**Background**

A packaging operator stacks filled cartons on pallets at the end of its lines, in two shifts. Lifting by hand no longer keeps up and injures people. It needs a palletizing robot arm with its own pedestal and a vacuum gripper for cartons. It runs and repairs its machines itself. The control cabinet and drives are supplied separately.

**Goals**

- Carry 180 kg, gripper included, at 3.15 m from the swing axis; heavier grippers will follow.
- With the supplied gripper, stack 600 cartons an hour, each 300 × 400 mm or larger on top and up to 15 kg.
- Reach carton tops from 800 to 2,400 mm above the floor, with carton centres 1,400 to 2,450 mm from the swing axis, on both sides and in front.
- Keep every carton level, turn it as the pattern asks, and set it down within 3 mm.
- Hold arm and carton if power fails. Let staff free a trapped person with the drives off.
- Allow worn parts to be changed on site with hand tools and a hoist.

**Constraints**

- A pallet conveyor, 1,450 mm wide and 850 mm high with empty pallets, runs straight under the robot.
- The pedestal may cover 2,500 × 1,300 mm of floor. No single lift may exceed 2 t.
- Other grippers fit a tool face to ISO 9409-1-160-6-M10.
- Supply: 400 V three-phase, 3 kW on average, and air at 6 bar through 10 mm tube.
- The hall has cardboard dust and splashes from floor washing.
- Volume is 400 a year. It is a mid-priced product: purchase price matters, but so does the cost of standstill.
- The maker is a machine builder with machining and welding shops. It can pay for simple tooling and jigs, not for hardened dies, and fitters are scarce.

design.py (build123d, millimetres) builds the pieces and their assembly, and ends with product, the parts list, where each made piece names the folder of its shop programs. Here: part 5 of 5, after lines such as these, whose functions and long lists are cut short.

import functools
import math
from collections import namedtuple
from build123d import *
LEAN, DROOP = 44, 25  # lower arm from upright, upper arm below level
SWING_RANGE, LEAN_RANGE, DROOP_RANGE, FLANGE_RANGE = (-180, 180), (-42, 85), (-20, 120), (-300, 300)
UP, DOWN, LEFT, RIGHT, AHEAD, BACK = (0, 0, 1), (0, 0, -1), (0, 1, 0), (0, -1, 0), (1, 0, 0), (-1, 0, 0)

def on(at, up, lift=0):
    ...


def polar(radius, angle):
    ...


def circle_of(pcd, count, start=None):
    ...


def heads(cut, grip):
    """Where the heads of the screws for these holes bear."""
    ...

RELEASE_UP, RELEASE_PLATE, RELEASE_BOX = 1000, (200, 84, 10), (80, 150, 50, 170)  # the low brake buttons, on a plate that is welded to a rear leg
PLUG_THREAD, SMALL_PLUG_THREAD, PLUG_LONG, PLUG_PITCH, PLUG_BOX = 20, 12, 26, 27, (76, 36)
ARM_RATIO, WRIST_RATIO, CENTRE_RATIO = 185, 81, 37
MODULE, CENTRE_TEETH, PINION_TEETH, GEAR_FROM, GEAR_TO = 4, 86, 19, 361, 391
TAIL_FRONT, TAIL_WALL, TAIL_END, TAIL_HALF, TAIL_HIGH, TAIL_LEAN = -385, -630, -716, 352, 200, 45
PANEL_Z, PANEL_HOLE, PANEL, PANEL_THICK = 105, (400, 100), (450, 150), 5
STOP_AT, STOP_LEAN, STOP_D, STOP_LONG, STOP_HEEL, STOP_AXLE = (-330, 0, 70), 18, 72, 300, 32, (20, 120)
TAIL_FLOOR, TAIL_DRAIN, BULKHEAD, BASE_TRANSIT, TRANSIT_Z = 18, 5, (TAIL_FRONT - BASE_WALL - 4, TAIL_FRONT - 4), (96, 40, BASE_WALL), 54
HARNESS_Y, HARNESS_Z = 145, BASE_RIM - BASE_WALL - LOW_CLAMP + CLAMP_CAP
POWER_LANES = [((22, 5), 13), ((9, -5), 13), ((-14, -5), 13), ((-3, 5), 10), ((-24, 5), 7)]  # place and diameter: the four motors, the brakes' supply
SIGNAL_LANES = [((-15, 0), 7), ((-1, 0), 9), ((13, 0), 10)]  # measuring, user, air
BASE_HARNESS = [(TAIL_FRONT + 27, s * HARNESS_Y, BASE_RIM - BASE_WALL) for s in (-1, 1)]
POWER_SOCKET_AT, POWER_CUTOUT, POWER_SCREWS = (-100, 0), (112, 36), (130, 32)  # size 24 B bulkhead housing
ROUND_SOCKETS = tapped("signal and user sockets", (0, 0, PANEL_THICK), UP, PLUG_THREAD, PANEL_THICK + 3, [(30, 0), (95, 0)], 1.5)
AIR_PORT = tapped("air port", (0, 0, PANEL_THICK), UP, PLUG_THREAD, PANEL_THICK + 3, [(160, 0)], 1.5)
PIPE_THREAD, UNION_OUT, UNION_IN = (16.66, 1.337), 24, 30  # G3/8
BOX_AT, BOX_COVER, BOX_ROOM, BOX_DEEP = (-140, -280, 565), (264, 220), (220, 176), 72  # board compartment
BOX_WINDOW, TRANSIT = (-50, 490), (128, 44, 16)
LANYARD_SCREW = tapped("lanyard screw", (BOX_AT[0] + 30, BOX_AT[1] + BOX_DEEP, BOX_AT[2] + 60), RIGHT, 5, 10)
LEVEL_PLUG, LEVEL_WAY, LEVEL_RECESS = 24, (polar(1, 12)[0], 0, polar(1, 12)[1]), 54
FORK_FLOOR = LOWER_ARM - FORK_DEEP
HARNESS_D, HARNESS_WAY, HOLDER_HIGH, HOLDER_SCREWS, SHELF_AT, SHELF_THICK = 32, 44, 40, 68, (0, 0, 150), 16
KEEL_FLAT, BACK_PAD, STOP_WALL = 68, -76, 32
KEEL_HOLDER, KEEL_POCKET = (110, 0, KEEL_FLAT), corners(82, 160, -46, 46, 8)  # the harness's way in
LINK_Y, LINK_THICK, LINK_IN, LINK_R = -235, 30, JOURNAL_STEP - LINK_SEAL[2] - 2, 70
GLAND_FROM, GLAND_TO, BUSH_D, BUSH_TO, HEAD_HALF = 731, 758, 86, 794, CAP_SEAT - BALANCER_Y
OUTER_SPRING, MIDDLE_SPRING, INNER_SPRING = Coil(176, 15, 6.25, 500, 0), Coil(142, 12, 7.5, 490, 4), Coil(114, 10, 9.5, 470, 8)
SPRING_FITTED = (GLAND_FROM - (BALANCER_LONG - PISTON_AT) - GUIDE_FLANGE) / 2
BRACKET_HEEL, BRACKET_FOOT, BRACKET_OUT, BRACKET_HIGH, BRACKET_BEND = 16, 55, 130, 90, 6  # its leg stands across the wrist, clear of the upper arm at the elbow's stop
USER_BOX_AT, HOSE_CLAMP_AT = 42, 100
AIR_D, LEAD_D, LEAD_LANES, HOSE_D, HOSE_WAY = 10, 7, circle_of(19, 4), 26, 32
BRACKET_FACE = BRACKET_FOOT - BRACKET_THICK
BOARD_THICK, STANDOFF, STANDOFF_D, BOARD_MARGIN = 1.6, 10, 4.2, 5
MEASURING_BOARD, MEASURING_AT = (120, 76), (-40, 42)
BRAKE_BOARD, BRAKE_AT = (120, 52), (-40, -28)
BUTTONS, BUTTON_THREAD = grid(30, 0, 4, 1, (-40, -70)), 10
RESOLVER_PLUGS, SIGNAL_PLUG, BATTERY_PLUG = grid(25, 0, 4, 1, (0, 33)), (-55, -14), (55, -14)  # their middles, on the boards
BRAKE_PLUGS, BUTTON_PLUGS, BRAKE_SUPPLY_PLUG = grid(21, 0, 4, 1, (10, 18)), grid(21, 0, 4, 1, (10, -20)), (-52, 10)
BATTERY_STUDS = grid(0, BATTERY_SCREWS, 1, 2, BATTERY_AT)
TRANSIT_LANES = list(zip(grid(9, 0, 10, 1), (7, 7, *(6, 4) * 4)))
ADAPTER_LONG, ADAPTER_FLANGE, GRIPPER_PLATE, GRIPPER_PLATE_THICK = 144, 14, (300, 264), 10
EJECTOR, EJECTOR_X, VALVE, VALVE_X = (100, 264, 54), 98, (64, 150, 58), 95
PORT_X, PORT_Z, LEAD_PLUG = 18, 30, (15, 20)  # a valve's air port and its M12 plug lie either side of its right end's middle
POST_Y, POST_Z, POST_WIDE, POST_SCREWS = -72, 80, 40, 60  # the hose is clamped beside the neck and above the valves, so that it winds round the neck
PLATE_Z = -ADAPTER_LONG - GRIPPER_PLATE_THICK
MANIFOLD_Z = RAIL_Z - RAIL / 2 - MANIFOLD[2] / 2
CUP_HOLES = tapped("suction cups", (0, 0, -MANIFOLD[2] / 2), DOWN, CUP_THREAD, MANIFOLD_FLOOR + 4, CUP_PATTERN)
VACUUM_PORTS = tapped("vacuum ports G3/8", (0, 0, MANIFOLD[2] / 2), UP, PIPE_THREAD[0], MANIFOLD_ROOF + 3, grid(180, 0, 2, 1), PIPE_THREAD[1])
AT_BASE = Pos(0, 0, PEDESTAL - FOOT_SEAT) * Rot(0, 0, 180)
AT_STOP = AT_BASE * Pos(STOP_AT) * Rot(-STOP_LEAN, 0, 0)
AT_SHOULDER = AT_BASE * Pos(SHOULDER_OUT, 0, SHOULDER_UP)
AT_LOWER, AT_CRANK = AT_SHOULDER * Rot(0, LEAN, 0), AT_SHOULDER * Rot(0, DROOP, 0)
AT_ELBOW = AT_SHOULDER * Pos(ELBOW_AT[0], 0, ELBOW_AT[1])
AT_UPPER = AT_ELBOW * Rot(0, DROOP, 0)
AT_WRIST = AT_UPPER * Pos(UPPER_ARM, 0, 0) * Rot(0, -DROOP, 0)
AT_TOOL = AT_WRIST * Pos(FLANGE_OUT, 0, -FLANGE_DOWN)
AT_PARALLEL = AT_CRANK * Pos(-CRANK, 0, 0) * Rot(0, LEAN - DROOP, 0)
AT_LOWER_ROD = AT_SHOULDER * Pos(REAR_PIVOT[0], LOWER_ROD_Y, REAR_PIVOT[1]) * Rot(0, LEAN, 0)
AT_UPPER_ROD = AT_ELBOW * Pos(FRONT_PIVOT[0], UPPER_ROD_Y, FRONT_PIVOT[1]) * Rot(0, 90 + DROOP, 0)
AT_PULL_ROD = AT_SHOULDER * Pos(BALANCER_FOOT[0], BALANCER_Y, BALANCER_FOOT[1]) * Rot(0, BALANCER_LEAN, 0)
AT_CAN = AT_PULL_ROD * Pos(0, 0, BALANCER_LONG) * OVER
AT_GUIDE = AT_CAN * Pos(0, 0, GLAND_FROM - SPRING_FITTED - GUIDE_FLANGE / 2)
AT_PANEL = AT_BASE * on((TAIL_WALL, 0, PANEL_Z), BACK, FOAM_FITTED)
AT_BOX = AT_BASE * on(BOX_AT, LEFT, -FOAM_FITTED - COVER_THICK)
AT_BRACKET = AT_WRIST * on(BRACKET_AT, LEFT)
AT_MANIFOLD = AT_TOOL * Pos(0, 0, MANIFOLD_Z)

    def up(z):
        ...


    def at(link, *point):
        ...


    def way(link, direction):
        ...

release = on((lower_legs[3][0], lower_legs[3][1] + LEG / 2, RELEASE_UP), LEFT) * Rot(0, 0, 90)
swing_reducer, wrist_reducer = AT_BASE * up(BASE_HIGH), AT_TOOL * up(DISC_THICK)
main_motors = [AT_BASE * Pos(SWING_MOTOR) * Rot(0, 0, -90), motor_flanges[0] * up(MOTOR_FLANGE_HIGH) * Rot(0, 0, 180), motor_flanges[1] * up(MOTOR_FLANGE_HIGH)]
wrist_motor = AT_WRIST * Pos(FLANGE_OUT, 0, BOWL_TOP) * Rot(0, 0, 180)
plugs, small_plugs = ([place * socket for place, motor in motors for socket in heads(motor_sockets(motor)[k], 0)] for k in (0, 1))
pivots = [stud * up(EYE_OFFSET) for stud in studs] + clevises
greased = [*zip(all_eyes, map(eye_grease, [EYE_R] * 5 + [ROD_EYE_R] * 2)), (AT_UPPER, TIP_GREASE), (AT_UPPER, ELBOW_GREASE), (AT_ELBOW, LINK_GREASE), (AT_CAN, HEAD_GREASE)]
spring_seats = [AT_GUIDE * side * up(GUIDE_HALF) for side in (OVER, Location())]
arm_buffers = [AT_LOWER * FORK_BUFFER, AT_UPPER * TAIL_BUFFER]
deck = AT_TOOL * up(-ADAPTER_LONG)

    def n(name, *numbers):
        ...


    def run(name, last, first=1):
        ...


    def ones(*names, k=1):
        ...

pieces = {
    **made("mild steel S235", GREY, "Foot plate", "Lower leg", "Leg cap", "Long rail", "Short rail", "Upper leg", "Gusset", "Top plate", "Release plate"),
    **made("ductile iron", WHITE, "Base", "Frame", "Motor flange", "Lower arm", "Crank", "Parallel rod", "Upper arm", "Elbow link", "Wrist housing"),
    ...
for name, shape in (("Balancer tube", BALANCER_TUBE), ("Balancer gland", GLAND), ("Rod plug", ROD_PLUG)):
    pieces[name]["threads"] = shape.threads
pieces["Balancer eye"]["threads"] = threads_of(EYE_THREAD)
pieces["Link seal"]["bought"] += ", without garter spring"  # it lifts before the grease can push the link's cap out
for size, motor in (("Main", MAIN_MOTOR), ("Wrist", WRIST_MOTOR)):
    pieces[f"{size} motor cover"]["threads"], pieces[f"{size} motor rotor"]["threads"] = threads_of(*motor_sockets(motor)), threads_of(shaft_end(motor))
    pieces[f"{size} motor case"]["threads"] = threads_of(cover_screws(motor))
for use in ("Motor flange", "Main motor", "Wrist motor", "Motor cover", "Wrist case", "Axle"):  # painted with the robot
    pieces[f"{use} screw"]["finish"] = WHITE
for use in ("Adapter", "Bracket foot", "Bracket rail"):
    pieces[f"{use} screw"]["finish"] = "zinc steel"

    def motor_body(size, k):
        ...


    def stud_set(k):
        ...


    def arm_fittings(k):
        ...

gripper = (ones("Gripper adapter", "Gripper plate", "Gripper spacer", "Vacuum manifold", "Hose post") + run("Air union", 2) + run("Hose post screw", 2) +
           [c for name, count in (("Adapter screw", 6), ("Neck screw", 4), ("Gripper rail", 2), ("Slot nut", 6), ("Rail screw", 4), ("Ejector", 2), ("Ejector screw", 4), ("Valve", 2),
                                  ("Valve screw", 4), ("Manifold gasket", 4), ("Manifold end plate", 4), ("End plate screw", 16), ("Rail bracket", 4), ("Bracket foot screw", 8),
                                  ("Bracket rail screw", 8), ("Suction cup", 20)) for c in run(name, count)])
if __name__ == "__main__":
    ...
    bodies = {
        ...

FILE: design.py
        "wrist": [*ones("Wrist housing", "Wrist shaft", "Wrist cap", "Wrist reducer case", "Wrist reducer O-ring", "Wrist motor O-ring", "Hose bracket", "User connector", "Hose holder"),
                  *motor_body("Wrist", 1), *run("Wrist bearing cone", 2), *run("Wrist case screw", 12), *run("Wrist motor screw", 4), *run("Hose bracket screw", 2), *run("Holder screw", 4),
                  *n("Sealing washer", 15, 16), "Pivot nut-8", "Clamp sleeve-3", "Keeper screw-3", "Motor plug-4", "Oil plug-5", "Wrist bearing spacer-1", "Wrist cap O-ring-1", *stud_set(4),
                  *n("Small motor plug", 7, 8), "Drain plug-1", "Set screw-7", *run("Motor cover screw", 16, 13)],
        "flange rotor": ["Wrist motor rotor-1", "Wrist input gear-1", "Wrist gear screw-1"],
        "tool": ["Tool disc-1", "Wrist reducer output-1", *run("Tool disc screw", 8), "Dowel-1", *run("Diamond pin", 3), *gripper]}

    welds = [pair for k in range(1, 5) for pair in (
        (f"Lower leg-{k}", f"Foot plate-{k}"), (f"Lower leg-{k}", f"Leg cap-{k}"), (f"Lower leg-{k}", f"Long rail-{2 - k % 2}"), (f"Lower leg-{k}", f"Short rail-{(k + 1) // 2}"),
        (f"Short rail-{(k + 5) // 2}", f"Long rail-{2 - k % 2}"), (f"Upper leg-{k}", f"Long rail-{2 - k % 2}"), (f"Upper leg-{k}", "Top plate-1"), (f"Short rail-{k + 4}", "Top plate-1"),
        (f"Upper leg-{k}", f"Short rail-{(8, 6)[1 - k % 2]}"), (f"Upper leg-{k}", f"Short rail-{(7, 5)[k > 2]}"),
        (f"Gusset-{2 * k - 1}", f"Lower leg-{k}"), (f"Gusset-{2 * k - 1}", f"Long rail-{2 - k % 2}"), (f"Gusset-{2 * k}", f"Lower leg-{k}"), (f"Gusset-{2 * k}", f"Short rail-{(k + 1) // 2}"),
        (f"Gusset-{2 * k + 7}", f"Upper leg-{k}"), (f"Gusset-{2 * k + 7}", f"Short rail-{(8, 6)[1 - k % 2]}"),
        (f"Gusset-{2 * k + 8}", f"Upper leg-{k}"), (f"Gusset-{2 * k + 8}", f"Short rail-{(7, 5)[k > 2]}"), (f"Rod eye-{k}", ("Lower rod tube-1", "Upper rod tube-1")[k > 2]))]
    welds += [("Release plate-1", "Lower leg-4"), ("Balancer head-1", "Balancer lid-1"), ("Balancer lid-1", "Balancer tube-1"), ("Rod plug-1", "Balancer rod-1"), ("Balancer piston-1", "Balancer rod-1")]  # MAG; fillets but for the two V's
    bonds = [(f"{name}-{k}", f"{name} plate-{k}") for name in ("Buffer", "Elbow buffer", "Arm buffer") for k in (1, 2)]
    eyes = [*run("Rod eye", 4), "Balancer eye-1", "Parallel rod-1", "Parallel rod-1"]
    presses = [("Cable tube-1", "Base-1"), ("Cable tube seal-1", "Frame-1"), ("Cable grommet-1", "Frame-1"), ("Steady bearing outer-1", "Lower arm-1"), ("Steady bearing inner-1", "Crank-1"),
               ("Balancer bearing outer-1", "Balancer head-1"), ("Rod bush-1", "Balancer gland-1"), ("Elbow cap-1", "Balancer head-1"), ("Elbow cap-2", "Elbow link-1"),
               ("Wrist cap-1", "Wrist housing-1"), *(pair for name in ("Pivot bearing outer", "Large pivot seal", "Small pivot seal") for pair in zip(run(name, 7), eyes)),
               *((c, "Board cover-1") for c in run("Standoff", 8) + run("Battery stud", 2)),
               *zip(run("Pivot stud", 5), ones("Frame", "Elbow link", "Elbow link", "Wrist housing", "Frame")), *((c, "Elbow link-1") for c in run("Link bearing cup", 2)),
               *((c, "Upper arm-1") for name in ("Elbow bearing cup", "Elbow seal", "Wrist bearing cup") for c in run(name, 2)),
               *((c, "Upper arm-1") for c in ones("Top arm grommet", "Bottom arm grommet") + n("Small pivot seal", 8, 9)),
               *((c, "Lower arm-1") for c in ones("Elbow axle", "Elbow journal", "Fork liner")), *((c, "Base-1") for c in ones("Power transit", "Signal transit")), *((c, "Frame-1") for c in run("Cheek grommet", 2)),
               *zip([*run("Diamond pin", 3), "Dowel-1"], ones("Wrist reducer output", *["Gripper adapter"] * 3)), ("Stop pin axle-1", "Base-1"), ("Tube liner-1", "Cable tube-1"),
               ("Link seal-1", "Elbow link-1"), ("Rod wiper-1", "Rod bush-1")]

    # ------------------------------------------------------------ joints
    def hinge(name, carrier, moves, link, axis=LEFT, limits=None, drawn=0, **more):
        return {"name": name, "type": "hinge", "on": carrier, "moves": moves, "at": at(link), "axis": way(link, axis), **({"range": [v - drawn for v in limits]} if limits else {}), **more}

    joints = [
        hinge("swing", "base", "frame", swing_reducer * up(70), UP, SWING_RANGE),
        hinge("shoulder", "frame", "lower arm", AT_SHOULDER * Pos(0, 230, 0), LEFT, LEAN_RANGE, LEAN),
        # Shoulder and elbow are not free of each other: the controller keeps 20 to 160 degrees between the arms, and the arm buffers stand behind it, so that no parallelogram folds,
        # and the elbow has its whole range only with the lower arm at 50
        hinge("elbow", "frame", "crank", AT_SHOULDER * Pos(0, -230, 0), LEFT, DROOP_RANGE, DROOP, after={"shoulder": 50 - LEAN}),
        hinge("stop pin", "base", "stop pin", AT_STOP, AHEAD, (0, 2 * STOP_LEAN)),
        hinge("elbow pivot", "lower arm", "upper arm", AT_ELBOW),
        hinge("wrist pivot", "upper arm", "wrist", AT_WRIST),
        hinge("flange", "wrist", "tool", wrist_reducer * up(35), UP, FLANGE_RANGE),
        hinge("crank pin", "crank", "parallel rod", AT_PARALLEL),
        hinge("lower rod pivot", "frame", "lower rod", AT_LOWER_ROD),
        hinge("link pivot", "lower arm", "elbow link", AT_ELBOW * Pos(0, LINK_Y, 0)),
        hinge("upper rod pivot", "elbow link", "upper rod", AT_UPPER_ROD),
        hinge("balancer pivot", "lower arm", "balancer", AT_CAN),
        {"name": "balancer stroke", "type": "slide", "on": "balancer", "moves": "balancer rod", "at": at(AT_CAN, 0, 0, GLAND_TO), "axis": way(AT_CAN, UP)},
        {"name": "guide stroke", "type": "slide", "on": "balancer rod", "moves": "spring guide", "at": at(AT_GUIDE), "axis": way(AT_CAN, UP)},
        hinge("centre gear", "frame", "centre gear", AT_BASE * up(GEAR_FROM - 40), UP),
        *(hinge(f"{axis} rotor", "frame", f"{axis} rotor", motor, UP) for axis, motor in zip(("swing", "shoulder", "elbow"), main_motors)),
        hinge("flange rotor", "wrist", "flange rotor", wrist_motor, UP)]

    # ------------------------------------------------------------ order of assembly
    left, right = way(AT_BASE, LEFT), way(AT_BASE, RIGHT)

    def put(copies, direction=None, travel=60):
        return {"put": [copies] if isinstance(copies, str) else copies, **({"from": list(direction), "travel": travel} if direction else {})}

    def group(name, *stages):
        return {"group": name, "steps": list(stages)}

    def stack(direction, travel, *layers):
        return [put(layer, direction, travel) for layer in layers]

    def rings(name, k=1):
        return [copy for ring in ("inner", "outer", "cone", "cup") if f"{name} {ring}" in pieces for copy in n(f"{name} {ring}", k)]

    def ringed(name, k, direction):
        """A spigoted piece that gets its O-ring first."""
        return group(f"{name} {k}", put(f"{name}-{k}"), put(f"{name} O-ring-{k}", direction, 240))

    def fit_motor(size, k, direction, plug, plug_way, gear):
        return [group(f"{size} motor {k}", put(motor_body(size, k) + n(f"{size} motor rotor", k)), put(run("Motor cover screw", 4 * plug, 4 * plug - 3), direction),
                      *stack([-v for v in direction], 80, f"{size} motor O-ring-{k}", gear, f"{size} gear screw-{k}"), put([f"Motor plug-{plug}", *n("Small motor plug", 2 * plug - 1, 2 * plug)], plug_way)),
                put(f"@{size} motor {k}", direction, 130), put(run(f"{size} motor screw", 4 * k, 4 * k - 3), direction)]

    def fit_arm_drive(k, side, back):
        return [group(f"arm reducer {k}", put(ones("Arm reducer case", "Arm reducer output", k=k)), put(f"Arm reducer O-ring-{k}", back, 80)),
                group(f"motor flange {k}", put(f"Motor flange-{k}"), put(f"Motor flange O-ring-{k}", back), put(n("Oil plug", 2 * k - 1, 2 * k), side)),
                *stack(side, 200, f"@arm reducer {k}", run("Arm case screw", 16 * k, 16 * k - 15), run("Arm output screw", 12 * k, 12 * k - 11), f"@motor flange {k}",
                       run("Motor flange screw", 16 * k, 16 * k - 15)), *fit_motor("Main", k + 1, side, k + 1, DOWN, f"Arm input gear-{k}")]

    def fit_out_arm(k, link):
        block, plate, holder, *screws = arm_fittings(k)
        return [*stack(way(arm_buffers[k - 1], UP), 80, [block, plate], screws[:2]), *stack(way(link, DOWN), 180, holder, screws[2:])]

    def fit_nipple(k):
        link, cuts = greased[k - 1]
        return put(f"Grease nipple-{k}", way(link, cuts[0].up), 20)

    def fill_eyes(*numbers):
        return [step for k in numbers for step in (*stack(left, 60, rings("Pivot bearing", k), f"Large pivot seal-{k}"), put(f"Small pivot seal-{k}", right), fit_nipple(k))]

    def weld_rod(name, tube, k, link):
        return group(name, put(tube), put(f"Rod eye-{k}", way(link, DOWN)), put(f"Rod eye-{k + 1}", way(link, UP)), *fill_eyes(k, k + 1))

    def close_pivot(k, side, travel=30):
        return stack(side, travel, f"Sealing washer-{2 * k}", f"Pivot nut-{k}")

    can, rear, front = way(AT_CAN, UP), way(AT_BASE, BACK), way(AT_BASE, AHEAD)
    # In the shop each link hangs in a sling until its rods are pinned, the balancer is closed in a press and hung with the lower arm upright,
    # the harness is drawn in before its split grommets and holders and the covers go on, and the gear rooms are filled with oil last
    order = [
        put(run("Foot plate", 4)),
        *stack(UP, 250, run("Lower leg", 4), run("Leg cap", 4), run("Gusset", 8), run("Long rail", 2), run("Short rail", 4), run("Upper leg", 4), run("Gusset", 16, 9), *run("Short rail", 8, 5)),
        *stack(UP, 60, "Top plate-1", run("Locating sleeve", 2)),
        put("Release plate-1", right),
        group("swing reducer", put(ones("Swing reducer case", "Swing reducer output", "Centre gear")), put("Swing reducer O-ring-1", UP, 80), put("Oil plug-6", right)),
        ringed("Cable tube", 1, UP), group("base", put("Base-1"), put("@Cable tube 1", UP), put("Stop pin-1", way(AT_STOP, UP), 200), put("Stop pin axle-1", rear, 460),
                                           put(ones("Power transit", "Signal transit"), rear), *stack(DOWN, 100, run("Base cable clamp", 2), run("Cable clamp screw", 4))),
        group("turret", put("Frame-1"), *stack(DOWN, 300, "@swing reducer", run("Swing case screw", 24), "@base", run("Swing output screw", 16))),
        *stack(UP, 170, "@turret", run("Base washer", 6), run("Base bolt", 6), "Cable tube seal-1", "Tube liner-1", *map(list, bonds[:4]),
               run("Buffer screw", 8), ["Level plug-4", "Oil plug-7"], run("Frame cable clamp", 2), run("Cable clamp screw", 8, 5)),
        *stack(DOWN, 60, run("Base washer", 12, 7), run("Base nut", 6)),
        put(["Level plug-3", "Pivot stud-5"], left), put(["Pivot stud-1", "Cheek grommet-2"], right), put(n("Set screw", 1, 5), UP), put(run("Level plug", 2), way(AT_BASE, LEVEL_WAY)),
        {"put": ["Cable grommet-1", "Cheek grommet-1"], "path": [[100 * v for v in left], [0, 0, 700]]},
        *fit_motor("Main", 1, UP, 1, rear, "Swing pinion-1"),
        group("lower arm", put("Lower arm-1"), put("Fork liner-1", way(AT_LOWER, UP), 260), *fit_out_arm(1, AT_LOWER), put(rings("Steady bearing"), right), put("Crank-1", right, 250),
              *(put(ones("Inner hub O-ring", "Outer hub O-ring", k=k), side) for k, side in ((1, left), (2, right)))),
        put("@lower arm", UP, 600), *fit_arm_drive(1, left, right), *fit_arm_drive(2, right, left),
        group("upper arm", put("Upper arm-1"), *stack(left, 60, rings("Elbow bearing", 1), "Elbow seal-1", rings("Wrist bearing", 2), "Small pivot seal-9", "Sealing washer-16"),
              *stack(right, 130, "Elbow bearing spacer-1", rings("Elbow bearing", 2), "Elbow seal-2", "Wrist bearing spacer-1", rings("Wrist bearing", 1), "Small pivot seal-8", "Sealing washer-15"),
              put("Top arm grommet-1", way(AT_UPPER, UP)), put("Bottom arm grommet-1", way(AT_UPPER, DOWN)), *fit_out_arm(2, AT_UPPER), fit_nipple(8), fit_nipple(9)),
        put("@upper arm", way(AT_LOWER, UP), 200),
        put("Elbow axle-1", left, 460), put(run("Axle screw", 4), left), *stack(right, 260, "Elbow journal-1", "Ring nut-1", "Journal spacer-1"),
        group("parallel rod", put("Parallel rod-1"), *fill_eyes(6, 7), put(n("Sealing washer", 11, 13), left), put(n("Sealing washer", 12, 14), right)),
        put("@parallel rod", way(AT_CRANK, BACK), 150), *stack(left, 160, run("Clevis pin", 2), run("Keeper screw", 2)), *stack(right, 60, run("Clamp sleeve", 2), n("Pivot nut", 6, 7)),
        *stack(way(AT_CRANK, DOWN), 130, "Counterweight-1", run("Counterweight screw", 4)),
        group("wrist reducer", put(ones("Wrist reducer case", "Wrist reducer output")), put("Wrist reducer O-ring-1", UP), put("Drain plug-1", rear), put("Diamond pin-1", DOWN)),
        group("wrist", put("Wrist housing-1"), put("Pivot stud-4", right), *stack(DOWN, 100, "@wrist reducer", run("Wrist case screw", 12), "Tool disc-1", run("Tool disc screw", 8)),
              put(["Oil plug-5", "Set screw-4"], UP), *fit_motor("Wrist", 1, UP, 4, DOWN, "Wrist input gear-1"), *stack(left, 60, "Hose bracket-1", run("Hose bracket screw", 2)),
              *stack(rear, 60, ones("User connector", "Hose holder"), run("Holder screw", 4))),
        ringed("Wrist cap", 1, right), ringed("Elbow cap", 1, right), ringed("Elbow cap", 2, left),
        put("@wrist", way(AT_UPPER, AHEAD), 150), *stack(right, 280, "Wrist shaft-1", "Keeper screw-3"), *stack(left, 70, "Clamp sleeve-3", "Pivot nut-8", "@Wrist cap 1"), put("Set screw-7", UP),
        weld_rod("lower rod", "Lower rod tube-1", 1, AT_LOWER_ROD), weld_rod("upper rod", "Upper rod tube-1", 3, AT_UPPER_ROD),
        group("elbow link", put("Elbow link-1"), *stack(left, 80, rings("Link bearing", 1), "Link seal-1", "Pivot stud-3", "Sealing washer-5"),
              *stack(right, 140, "Link bearing spacer-1", rings("Link bearing", 2), "Pivot stud-2"), put(n("Set screw", 2, 3), UP), fit_nipple(10)),
        *stack(right, 180, "Sealing washer-7", "@upper rod", "@elbow link", "Journal nut-2", "@Elbow cap 2", n("Sealing washer", 1, 3), "@lower rod"),
        *close_pivot(1, right), *close_pivot(2, right), *close_pivot(3, left), *close_pivot(4, right),
        group("balancer can", put("Balancer head-1"), *stack(can, 60, "Balancer lid-1", "Balancer tube-1")),
        group("balancer gland", put("Rod bush-1"), *stack(can, 100, "Balancer gland-1", "Rod wiper-1")),
        group("balancer", put("Balancer piston-1"), *stack(can, 60, "Balancer rod-1", "Rod plug-1"), {"put": ["Guide strip-1"], "in_place": "wound"},
              *stack(can, 800, "Inner spring-1", "Middle spring-1", "Outer spring-1", "Spring guide-1", "Inner spring-2", "Middle spring-2", "Outer spring-2"),
              put("@balancer can", way(AT_CAN, DOWN), 700), *stack(can, 280, "@balancer gland", "Balancer eye-1"), put("Set screw-6", way(AT_PULL_ROD, AHEAD)),
              put(rings("Balancer bearing"), left, 80), fit_nipple(11), *fill_eyes(5)),
        *stack(left, 180, "Sealing washer-9", "@balancer", "Journal nut-1", "@Elbow cap 1"), *close_pivot(5, left), put(run("Lid plug", 2), way(AT_CAN, DOWN), 30),
        group("boards", put("Board cover-1"), put(run("Standoff", 8) + run("Battery stud", 2), right), put(run("Brake release button", 4), right),
              *stack(left, 40, run("Button nut", 4), ones("Measurement board", "Brake release board", "Battery pack"), run("Board screw", 8) + run("Battery nut", 2))),
        *stack(right, 90, "Lanyard screw-1", "Board cover gasket-1", "@boards", run("Board cover screw", 6)),
        *stack(right, 60, "Release box-1", run("Release box screw", 2)),
        group("sockets", put("Connector plate-1"), *stack(rear, 60, ["Power socket-1", *run("Signal socket", 2), "Bulkhead union-1", "Earth screw-1"], run("Power socket screw", 4)),
              put([*run("Socket nut", 2), "Union nut-1", "Earth nut-1"], front)),
        *stack(rear, 100, "Connector gasket-1", "@sockets", run("Connector plate screw", 6), "Base earth screw-1"),
        *stack(UP, 30, "Hatch gasket-1", "Hatch cover-1", run("Hatch screw", 6)),
        group("gripper frame", put(run("Gripper rail", 2)), put(n("Slot nut", 1, 2, 3, 6), rear, 320), put(n("Slot nut", 4, 5), front, 320),
              *stack(UP, 100, "Gripper spacer-1", "Gripper plate-1", run("Rail screw", 4), run("Valve", 2), run("Valve screw", 4), "Hose post-1", run("Hose post screw", 2)),
              put(run("Ejector", 2), left, 300), put(run("Ejector screw", 4), UP)),
        group("suction head", put("Vacuum manifold-1"), *stack(left, 40, run("Manifold gasket", 2), run("Manifold end plate", 2), run("End plate screw", 8)),
              *stack(right, 40, n("Manifold gasket", 3, 4), n("Manifold end plate", 3, 4), run("End plate screw", 16, 9)),
              *stack(UP, 50, run("Air union", 2), run("Rail bracket", 4), run("Bracket foot screw", 8)), put(run("Suction cup", 20), DOWN)),
        group("adapter", put("Gripper adapter-1"), put("Diamond pin-2", UP), put(["Dowel-1", "Diamond pin-3"], DOWN)),
        *stack(DOWN, 130, "@adapter", run("Adapter screw", 6), "@gripper frame", run("Neck screw", 4), "@suction head"),
        put(run("Bracket rail screw", 4), left), put(run("Bracket rail screw", 8, 5), right)]

    # ------------------------------------------------------------ cables and hoses
    links = {"base": AT_BASE, "frame": AT_BASE, "lower arm": AT_LOWER, "upper arm": AT_UPPER, "wrist": AT_WRIST, "tool": AT_TOOL}

    def via(body, *points, link=None):
        return [(body, Vector(at(link or links[body], *point))) for point in points]

    def headings(route):
        legs = [b - a for (_, a), (_, b) in zip(route, route[1:])]
        return [v.normalized() for v in (legs[0], *(a / a.length ** 2 + b / b.length ** 2 for a, b in zip(legs, legs[1:])), legs[-1])]

    def beside(route, sideways, over):
        """One lane of a bundle."""
        lane, side = [], Vector(UP).cross(headings(route)[0])
        for (body, point), ahead in zip(route, headings(route)):
            side = (side - ahead * side.dot(ahead)).normalized()
            lane.append((body, point + side * sideways + ahead.cross(side) * over))
        return lane

    def held_lane(route, sideways, over):
        """One lane of a bundle whose clamps keep it from twisting."""
        sides = [(Vector(left) - ahead * Vector(left).dot(ahead)).normalized() for ahead in headings(route)]
        return [(body, point + side * sideways + ahead.cross(side) * over) for (body, point), ahead, side in zip(route, headings(route), sides)]

    def cable(d, route, finish="black rubber"):
        return {"d": d, "finish": finish, "through": [[body, list(point), list(ahead)] for (body, point), ahead in zip(route, headings(route))]}

    def riser(socket, side, lane, angle, deep=8):
        """From a socket, through its lane of a transit and of a clamp under the base, round the stop pin's boss and up the cable tube.
        It twists freely from there to its next clamp or cord grip, on the frame: 0.9 m for the swing's 180 degrees."""
        (u, v), x, y, z = polar(30, angle), BASE_HARNESS[0][0], side * HARNESS_Y + lane[0], HARNESS_Z + lane[1]
        return (via("base", (TAIL_WALL + deep, socket, PANEL_Z), (TAIL_WALL + 50, socket, PANEL_Z), (BULKHEAD[0] - 40, y, z + 1), (BULKHEAD[0], y, z), (x, y, z), (x + 24, y, z), (-255, 0.88 * y, z - 0.2 * u),
                    (-165, 0.5 * (y + v), 54 - 0.6 * u), (-85, 0.14 * y + v, 70 - 0.8 * u), (u - 16, v, 135 - 0.3 * u), (u, v, 205)) +
                via("frame", (u, v, 430), (*polar(45, angle), 477), (*polar(85, angle), 498)))

    def to_board(k, board, plug, loop=32):
        """Through the k-th lane of the compartment's window, and round a service loop, to a plug on a board. The loops let the cover come 250 mm out."""
        x, y, lane, level = board[0] + plug[0], board[1] + plug[1], BOX_WINDOW[0] - BOX_AT[0] + TRANSIT_LANES[k][0][0], BOX_AT[2] - BOX_WINDOW[1]
        coil = [(x + 28 + u, y - loop + v, 66 - step) for step, (u, v) in enumerate(circle_of(2 * loop, 8, 90) + [(0, loop)])]
        return via("frame", (lane, level, 175), (lane, level, 145), (lane, level, 120), (lane - 2, level, 106), (lane - 16, level - 2, 86), ((lane + x + 20) / 2, (level + y) / 2, 72), *coil, (x + 8, y, 50), (x, y, 30),
                   (x, y, STANDOFF + BOARD_THICK), link=AT_BOX)

    def to_plug(route, plug):
        return route + via(route[-1][0], (0, 0, PLUG_LONG + 25), (0, 0, PLUG_LONG), link=plug)

    # From its clamp on the frame the harness passes the shoulder through the axis. From the lower arm's holder to the upper arm's it lies in a corrugated polyamide sleeve.
    # The way round the elbow's hub changes by 0.25 m; one open turn of the sleeve in the lower arm gives and takes that, so no lead slides or is pulled.
    sleeve = (via("lower arm", Vector(SHELF_AT) - (0, 0, HOLDER_HIGH), SHELF_AT, (0, 0, 190), (26, -40, 310), (100, -54, 420), (140, 0, 520), (104, 56, 620), (28, 56, 720), (-14, 10, 820),
                  (-20, -16, 930), (-14, -4, 1060), (18, 0, FORK_FLOOR)) +
              via("upper arm", (78, 0, -74), *(Vector(KEEL_HOLDER) + (0, 0, z) for z in (-HOLDER_HIGH - 10, -HOLDER_HIGH, 0, STOP_WALL + 4))))
    up_the_arms = (via("frame", (135, 10, 496), (170, 10, 496), (205, 10, 502), (265, 10, 560), (286, 6, 700)) + via("lower arm", (0, 0, 50)) + sleeve +
                   via("upper arm", (128, 0, 158), (205, 0, 184), (450, 0, 128), (750, 0, 60), (1020, 0, 26), (1100, 0, 26)))
    to_motors = [
        via("frame", (-4, 122, 494), (-12, 170, 494), (-28, 230, 486), (-75, 285, 482), (-160, 292, 486), (-260, 265, 515), (-335, 215, 580), (-325, 172, 648)),
        via("frame", (20, 122, 494), (0, 170, 494), (-3, 260, 482), (30, 330, 478), (130, 372, 490), (235, 470, 545), (292, 570, 620)),
        via("frame", (135, -84, 510), (222, -98, 519), (252, -157, 523), (253, -228, 498), (253, -300, 471), (268, -400, 490), (290, -530, 570)),
        via("upper arm", (1175, 14, 8), (1215, 16, -50)) +
        via("wrist", (-95, 50, -72), (10, 120, -108), (120, 142, -178), (215, 165, -175), (260, 145, -108), (260, 88, -58))]
    over_the_wrist = (held_lane(up_the_arms, -5.5, 0) + via("upper arm", (1175, -12.5, 56), (1235, -12.5, 108)) +
                      via("wrist", *((x, -12.5, z) for x, z in ((30, 98), (105, 100), (146, 175), (130, 255), (170, 322), (228, 286), (268, 204)))))

    def to_motor(k, sideways, over):
        return held_lane(up_the_arms, sideways + 6, over) * (k == 3) + beside(to_motors[k], sideways, over)

    def to_bracket(out):
        return via("wrist", (BRACKET_FACE - HOLDER_HIGH - 35, 0, out), (BRACKET_FACE - HOLDER_HIGH, 0, out), link=AT_BRACKET)

    def to_port(x, z, face, *points):
        """On the gripper, by these points to a port or plug that looks to the right."""
        return via("tool", *points, (x, -face - 14, z), (x, -face, z), link=deck)

    # Between its two clamps the gripper's hose is 1.35 m long. Wound round the neck at 300 degrees, with bends of three diameters, it needs 1.15 m one way and 1.05 the other.
    hose = (via("wrist", *((x, 0, HOSE_CLAMP_AT) for x in (BRACKET_FACE - HOLDER_HIGH, BRACKET_FACE, BRACKET_FOOT + 5)), link=AT_BRACKET) +
            via("wrist", (520, 48, 116), (636, 115, -35), (695, 150, -120), (765, 182, -250), (778, 165, -365), (730, 110, -432), (610, 20, -448), (510, -35, -405)) +
            via("tool", (150, POST_Y + 4, POST_Z), (POST_WIDE / 2 + 25, POST_Y, POST_Z), *((x, POST_Y, POST_Z) for x in (POST_WIDE / 2, -POST_WIDE / 2, -POST_WIDE / 2 - 8)), link=deck))
    lacings = [on(point, tuple(ahead)) for (_, point), ahead in list(zip(hose, headings(hose)))[3:9]]
    from_sockets = via("wrist", *((BRACKET_FACE + x, down, out) for x, down, out in (
        (-20, 27, USER_BOX_AT), (-20, 44, USER_BOX_AT), (-34, 78, 50), (-66, 90, 64), (-96, 74, 78), (-106, 42, 90), (-92, 11, 98), (-60, 0, HOSE_CLAMP_AT))), link=AT_BRACKET)
    valve_plug, switch_plug, switch_z = VALVE[1] / 2 + LEAD_PLUG[1], EJECTOR[1] / 2 + LEAD_PLUG[1], -GRIPPER_PLATE_THICK - EJECTOR[2] / 2
    lead_ends = [to_port(-EJECTOR_X, switch_z, switch_plug, (-84, -70, 88), (-140, -130, 72), (-120, -190, 24), (-100, -192, -22)),
                 to_port(PORT_X - VALVE_X, PORT_Z, valve_plug, (-60, -80, 84), (-78, -120, 84), (-80, -134, 64), (-78, -124, 36)),
                 to_port(EJECTOR_X, switch_z, switch_plug, (-56, -94, 86), (-54, -142, 62), (8, -186, 12), (76, -196, -30)),
                 to_port(PORT_X + VALVE_X, PORT_Z, valve_plug, (-54, -90, 64), (-48, -128, 38), (38, -136, 26), (94, -138, 34))]

    def from_cabinet(socket, deep, foot):
        """A floor cable: from its socket over the rear end of the lower tier and down behind a leg, where it lies at y = foot."""
        return via("base", (socket, 0, PANEL_THICK + deep), (socket, 0, 90), link=AT_PANEL) + via(
            "base", *((x, foot * share - socket * (1 - share), z) for x, share, z in (
                (850, 0.15, 1620), (960, 0.45, 1500), (1040, 0.75, 1320), (1075, 0.95, 1110), (1075, 1, 900), (1070, 1, 500), (1115, 1, 0))), link=Location())

    # The cabinet, which is left out, feeds the sockets on the base. Its stop buttons open the drives' contactors and drop the brakes;
    # so do the gates of the fence that must keep people out of the arm's reach.
    # Rails: 400 V from the cabinet's four servo drives (22 A, 55 A peak, for each main motor; 4 A, 11 A peak, for the wrist motor), power socket;
    #        24 V 4 A for the brakes' buttons, and the release line from the brake contactor, power socket; each brake has its fuse on the brake release board;
    #        24 V 0.5 A and RS-422, signal socket, fused on the measurement board, which makes 9, 5 and 3.3 V and has the 7.2 V battery behind it;
    #        24 V 2 A and signals for the gripper, user socket; air at 6 bar, bulkhead union.
    # Motors 1 to 4: drives 1 to 4, by one screened power cable each (4 x 4 mm2, the wrist's 4 x 1.5 mm2).
    # Brakes 1 to 4: J2 to J5 of the brake release board, by two-core cables; its buttons are on SW1 to SW4.
    # Release box: its buttons feed single brakes from its own battery, by a lead into the power socket's plug and four of the seven cores of the brakes' supply cable;
    #        diodes on the brake release board part them from the buttons there. The cabinet's 24 V keeps the battery charged.
    # Resolvers and thermistors 1 to 4: J4 to J7 of the measurement board, by cables of four screened pairs.
    # Earth: from the power socket to the connector plate and the base, and by each motor's cable to the frame and the wrist.
    # Valves 1 and 2: four of the cabinet's outputs, by the user cable and sockets 1 and 2 of the user connector, one lead each in the gripper's hose.
    # Vacuum switches 1 and 2, in the ejectors: two of the cabinet's inputs, by the user cable and sockets 3 and 4, one lead each (24 V, 0 V, signal).
    cables = [
        cable(28, from_cabinet(POWER_SOCKET_AT[0], 16, 475)), cable(12, from_cabinet(ROUND_SOCKETS.places[0][0], 10, 450)),
        cable(7, via("base", *((POWER_SOCKET_AT[0] - 34, 0, PANEL_THICK + z) for z in (16, 85)), link=AT_PANEL) +
              via("base", (850, 215, 1625), (930, 360, 1520), (960, 480, 1360), (960, 535, 1200), link=Location()) +
              via("base", *((-RELEASE_BOX[1] / 2 - x, 0, RELEASE_PLATE[2] + 28) for x in (45, 0)), link=release)),  # the release box's lead
        *(cable(d, riser(POWER_SOCKET_AT[0] + pin, -1, lane, angle) + to_plug(to_motor(k, 0, 4), plugs[k]))
          for k, ((lane, d), pin, angle) in enumerate(zip(POWER_LANES, (40, 20, -20, 0), (96, 70, -48, 30)))),
        *(cable(6, to_plug(to_motor(k, -3, -5.5), small_plugs[2 * k])[::-1] + to_board(2 * k + 2, MEASURING_AT, RESOLVER_PLUGS[k])) for k in range(4)),
        *(cable(4, to_plug(to_motor(k, 3, -5), small_plugs[2 * k + 1])[::-1] + to_board(2 * k + 3, BRAKE_AT, BRAKE_PLUGS[k])) for k in range(4)),
        cable(7, riser(POWER_SOCKET_AT[0] - 40, -1, POWER_LANES[4][0], 215) + to_board(0, BRAKE_AT, BRAKE_SUPPLY_PLUG)),
        cable(7, riser(ROUND_SOCKETS.places[0][0], 1, SIGNAL_LANES[0][0], 240) + to_board(1, MEASURING_AT, SIGNAL_PLUG)),
        cable(9, riser(ROUND_SOCKETS.places[1][0], 1, SIGNAL_LANES[1][0], -18) + held_lane(over_the_wrist, 0, 5) + to_bracket(USER_BOX_AT)),
        cable(AIR_D, riser(AIR_PORT.places[0][0], 1, SIGNAL_LANES[2][0], 6, UNION_IN - 9) + held_lane(over_the_wrist, 0, -5) + to_bracket(HOSE_CLAMP_AT)[:1] + hose +
              to_port(-VALVE_X - PORT_X, PORT_Z, VALVE[1] / 2, (-70, -80, 98), (-98, -114, 94), (-110, -126, 72), (-114, -116, 42))),
        cable(HARNESS_D, sleeve, "black plastic"),
        *(cable(LEAD_D, held_lane(from_sockets + hose, *lane) + end) for lane, end in zip((LEAD_LANES[k] for k in (3, 0, 2, 1)), lead_ends)),
        *(cable(3, via("wrist", *((*polar(HOSE_D / 2 + 1.5, 45 * k), 0.4 * k) for k in range(17)), link=place), "white plastic") for place in lacings),  # two turns of lacing cord
        cable(4, via("base", (-50, 0, -13), (-50, 2, -30), (-28, 15, -52), (-5, 29, -28), (-5, 30, -11), link=AT_PANEL), "#8fb91e plastic"),  # earth
        cable(4, via("base", (-5, 30, 11), (-5, 30, 20), (-17, 59, 46), (-30, 88, 20), (-30, 88, 2), link=AT_PANEL), "#8fb91e plastic"),
        *(cable(2.5, via("frame", (x, y, 24), (x, y, 32), ((x + u) / 2, (y + v) / 2, 45), (u, v, 32), (u, v, STANDOFF + BOARD_THICK), link=AT_BOX))
          for (x, y), (u, v, _) in zip(BUTTONS, (Vector(BRAKE_AT) + Vector(plug) for plug in BUTTON_PLUGS))),
        cable(3, via("frame", (24, 0, 32), (14, 0, 32), (4, 0, 27), (0, 0, 17), (0, 0, STANDOFF + BOARD_THICK), link=AT_BOX * Pos(MEASURING_AT) * Pos(BATTERY_PLUG))),  # battery
        cable(2, via("frame", (*BATTERY_STUDS[0], 16), (*BATTERY_STUDS[0], 28), (92, -62, 44), (72, -78, 22), (30, -78, 12), (22, -64, 34), (30, -60, 56), link=AT_BOX) +
              via("frame", (0, 0, 5), link=AT_BASE * heads(LANYARD_SCREW, 0)[0]), "steel"),  # the lanyard by which the open cover hangs
        cable(8, via("tool", *((s * (VALVE_X - VALVE[0] / 2), 60, PORT_Z) for s in (-1, 1)), link=deck)),  # air from valve to valve
        *(cable(8, via("tool", (x, 75, 36), (x, 134, 36), (x, 142, 36), (x, 178, 0), (x, 142, -37), (x, EJECTOR[1] / 2, -37), link=deck))
          for valve in (-VALVE_X, VALVE_X) for x in (valve - 12, valve + 12)),  # suction and blow-off
        *(cable(10, via("tool", (x, y, PLATE_Z - EJECTOR[2]), (x, y, MANIFOLD_Z + z + 14)), "#2a6fd0 plastic") for x, y, z in VACUUM_PORTS.places)]

    product = {
        "name": "Four-axis palletizing robot with vacuum gripper and pedestal",
        "yearly": 400,
        "pieces": pieces,
        "bodies": bodies,
        "joins": [[*pair, kind] for kind, pairs in (("weld", welds), ("press", presses), ("glue", bonds)) for pair in pairs],
        "joints": joints,
        "loops": [{"between": pair, "at": at(place), "axis": left} for pair, place in (
            (["parallel rod", "upper arm"], pivots[6]), (["lower rod", "elbow link"], pivots[1]), (["upper rod", "wrist"], pivots[3]), (["balancer rod", "frame"], pivots[4]))],
        "couples": [
            {"follows": "centre gear", "drive": "swing", "ratio": -CENTRE_RATIO, "between": ["Centre gear-1", "Swing reducer output-1"], "unit": True},
            {"follows": "swing rotor", "drive": "centre gear", "ratio": -CENTRE_TEETH / PINION_TEETH, "between": ["Swing pinion-1", "Centre gear-1"]},
            {"follows": "shoulder rotor", "drive": "shoulder", "ratio": ARM_RATIO, "between": ["Arm input gear-1", "Arm reducer output-1"], "unit": True},
            {"follows": "elbow rotor", "drive": "elbow", "ratio": -ARM_RATIO, "between": ["Arm input gear-2", "Arm reducer output-2"], "unit": True},
            {"follows": "flange rotor", "drive": "flange", "ratio": WRIST_RATIO, "between": ["Wrist input gear-1", "Wrist reducer output-1"], "unit": True},
            # No gearing: the guide floats between two like spring packs, so it goes half as far as the rod
            {"follows": "guide stroke", "drive": "balancer stroke", "ratio": -0.5, "between": ["Spring guide-1", "Balancer rod-1"]}],
        "followers": [{"joint": "stop pin", "between": ["Stop pin-1", "Frame-1"], "pushed": True}],
        "stops": [{"joint": "stop pin", "at": angle, "between": ["Stop pin-1", "Base-1"]} for angle in (0, 2 * STOP_LEAN)],
        "springs": [{"copy": f"{size} spring-{k + 1}", "from": ["spring guide", at(spring_seats[k], 0, 0, step)], "to": [body, at(spring_seats[k], 0, 0, SPRING_FITTED - step)]}
                    for size, step in (("Outer", 0), ("Middle", MIDDLE_SPRING.step), ("Inner", INNER_SPRING.step)) for k, body in enumerate(("balancer rod", "balancer"))],
        # Rated: the motor's torque by the ratio at 80 to 85 %, or the reducer's rating if that is less.
        "drives": [{"joint": "swing", "by": ["Main motor stator-1", "Main motor rotor-1"], "rated": 4300, "peak": 11000, "speed": 130, "brake": True},
                   {"joint": "shoulder", "by": ["Main motor stator-2", "Main motor rotor-2"], "rated": 4900, "peak": 12000, "speed": 130, "brake": True},
                   {"joint": "elbow", "by": ["Main motor stator-3", "Main motor rotor-3"], "rated": 4900, "peak": 12000, "speed": 130, "brake": True},
                   {"joint": "flange", "by": ["Wrist motor stator-1", "Wrist motor rotor-1"], "rated": 400, "peak": 1000, "speed": 300, "brake": True}],
        "tools": [{"on": "Tool disc-1", "at": at(AT_TOOL), "payload_kg": 180}],
        "cables": cables,
        "order": order,
        "show": [{"move": {"shoulder": 14, "elbow": 58}, "seconds": 1.3}, {"move": {"shoulder": -24, "elbow": 8}, "seconds": 1.1},
                 {"move": {"swing": 95, "flange": -95}, "seconds": 1.3}, {"move": {"shoulder": 4, "elbow": 54, "flange": -185}, "seconds": 1.1},
                 {"move": {"shoulder": -52, "elbow": -18}, "seconds": 1.1}, {"move": {"swing": 0, "shoulder": 0, "elbow": 0, "flange": 0}, "seconds": 1.4}],
        "stands": False,
        "mounted": run("Foot plate", 4),
        # The arm weighs 1650 kg; the pedestal's 780 kg and the gripper's 25 kg are estimates. The payload includes the gripper.
        "spec": {"grams": 2455000, "volts": 400, "watts": 3000,
                 "loads": [{"on": "Tool disc-1", "newtons": 1770, "way": list(DOWN), "at": at(AT_TOOL)}],
                 "flows": [{"of": "air", "bar": -0.6, "in": at(AT_MANIFOLD, *CUP_HOLES.places[k]), "out": at(AT_MANIFOLD, *VACUUM_PORTS.places[k]), "bore": 3} for k in (0, -1)]}}
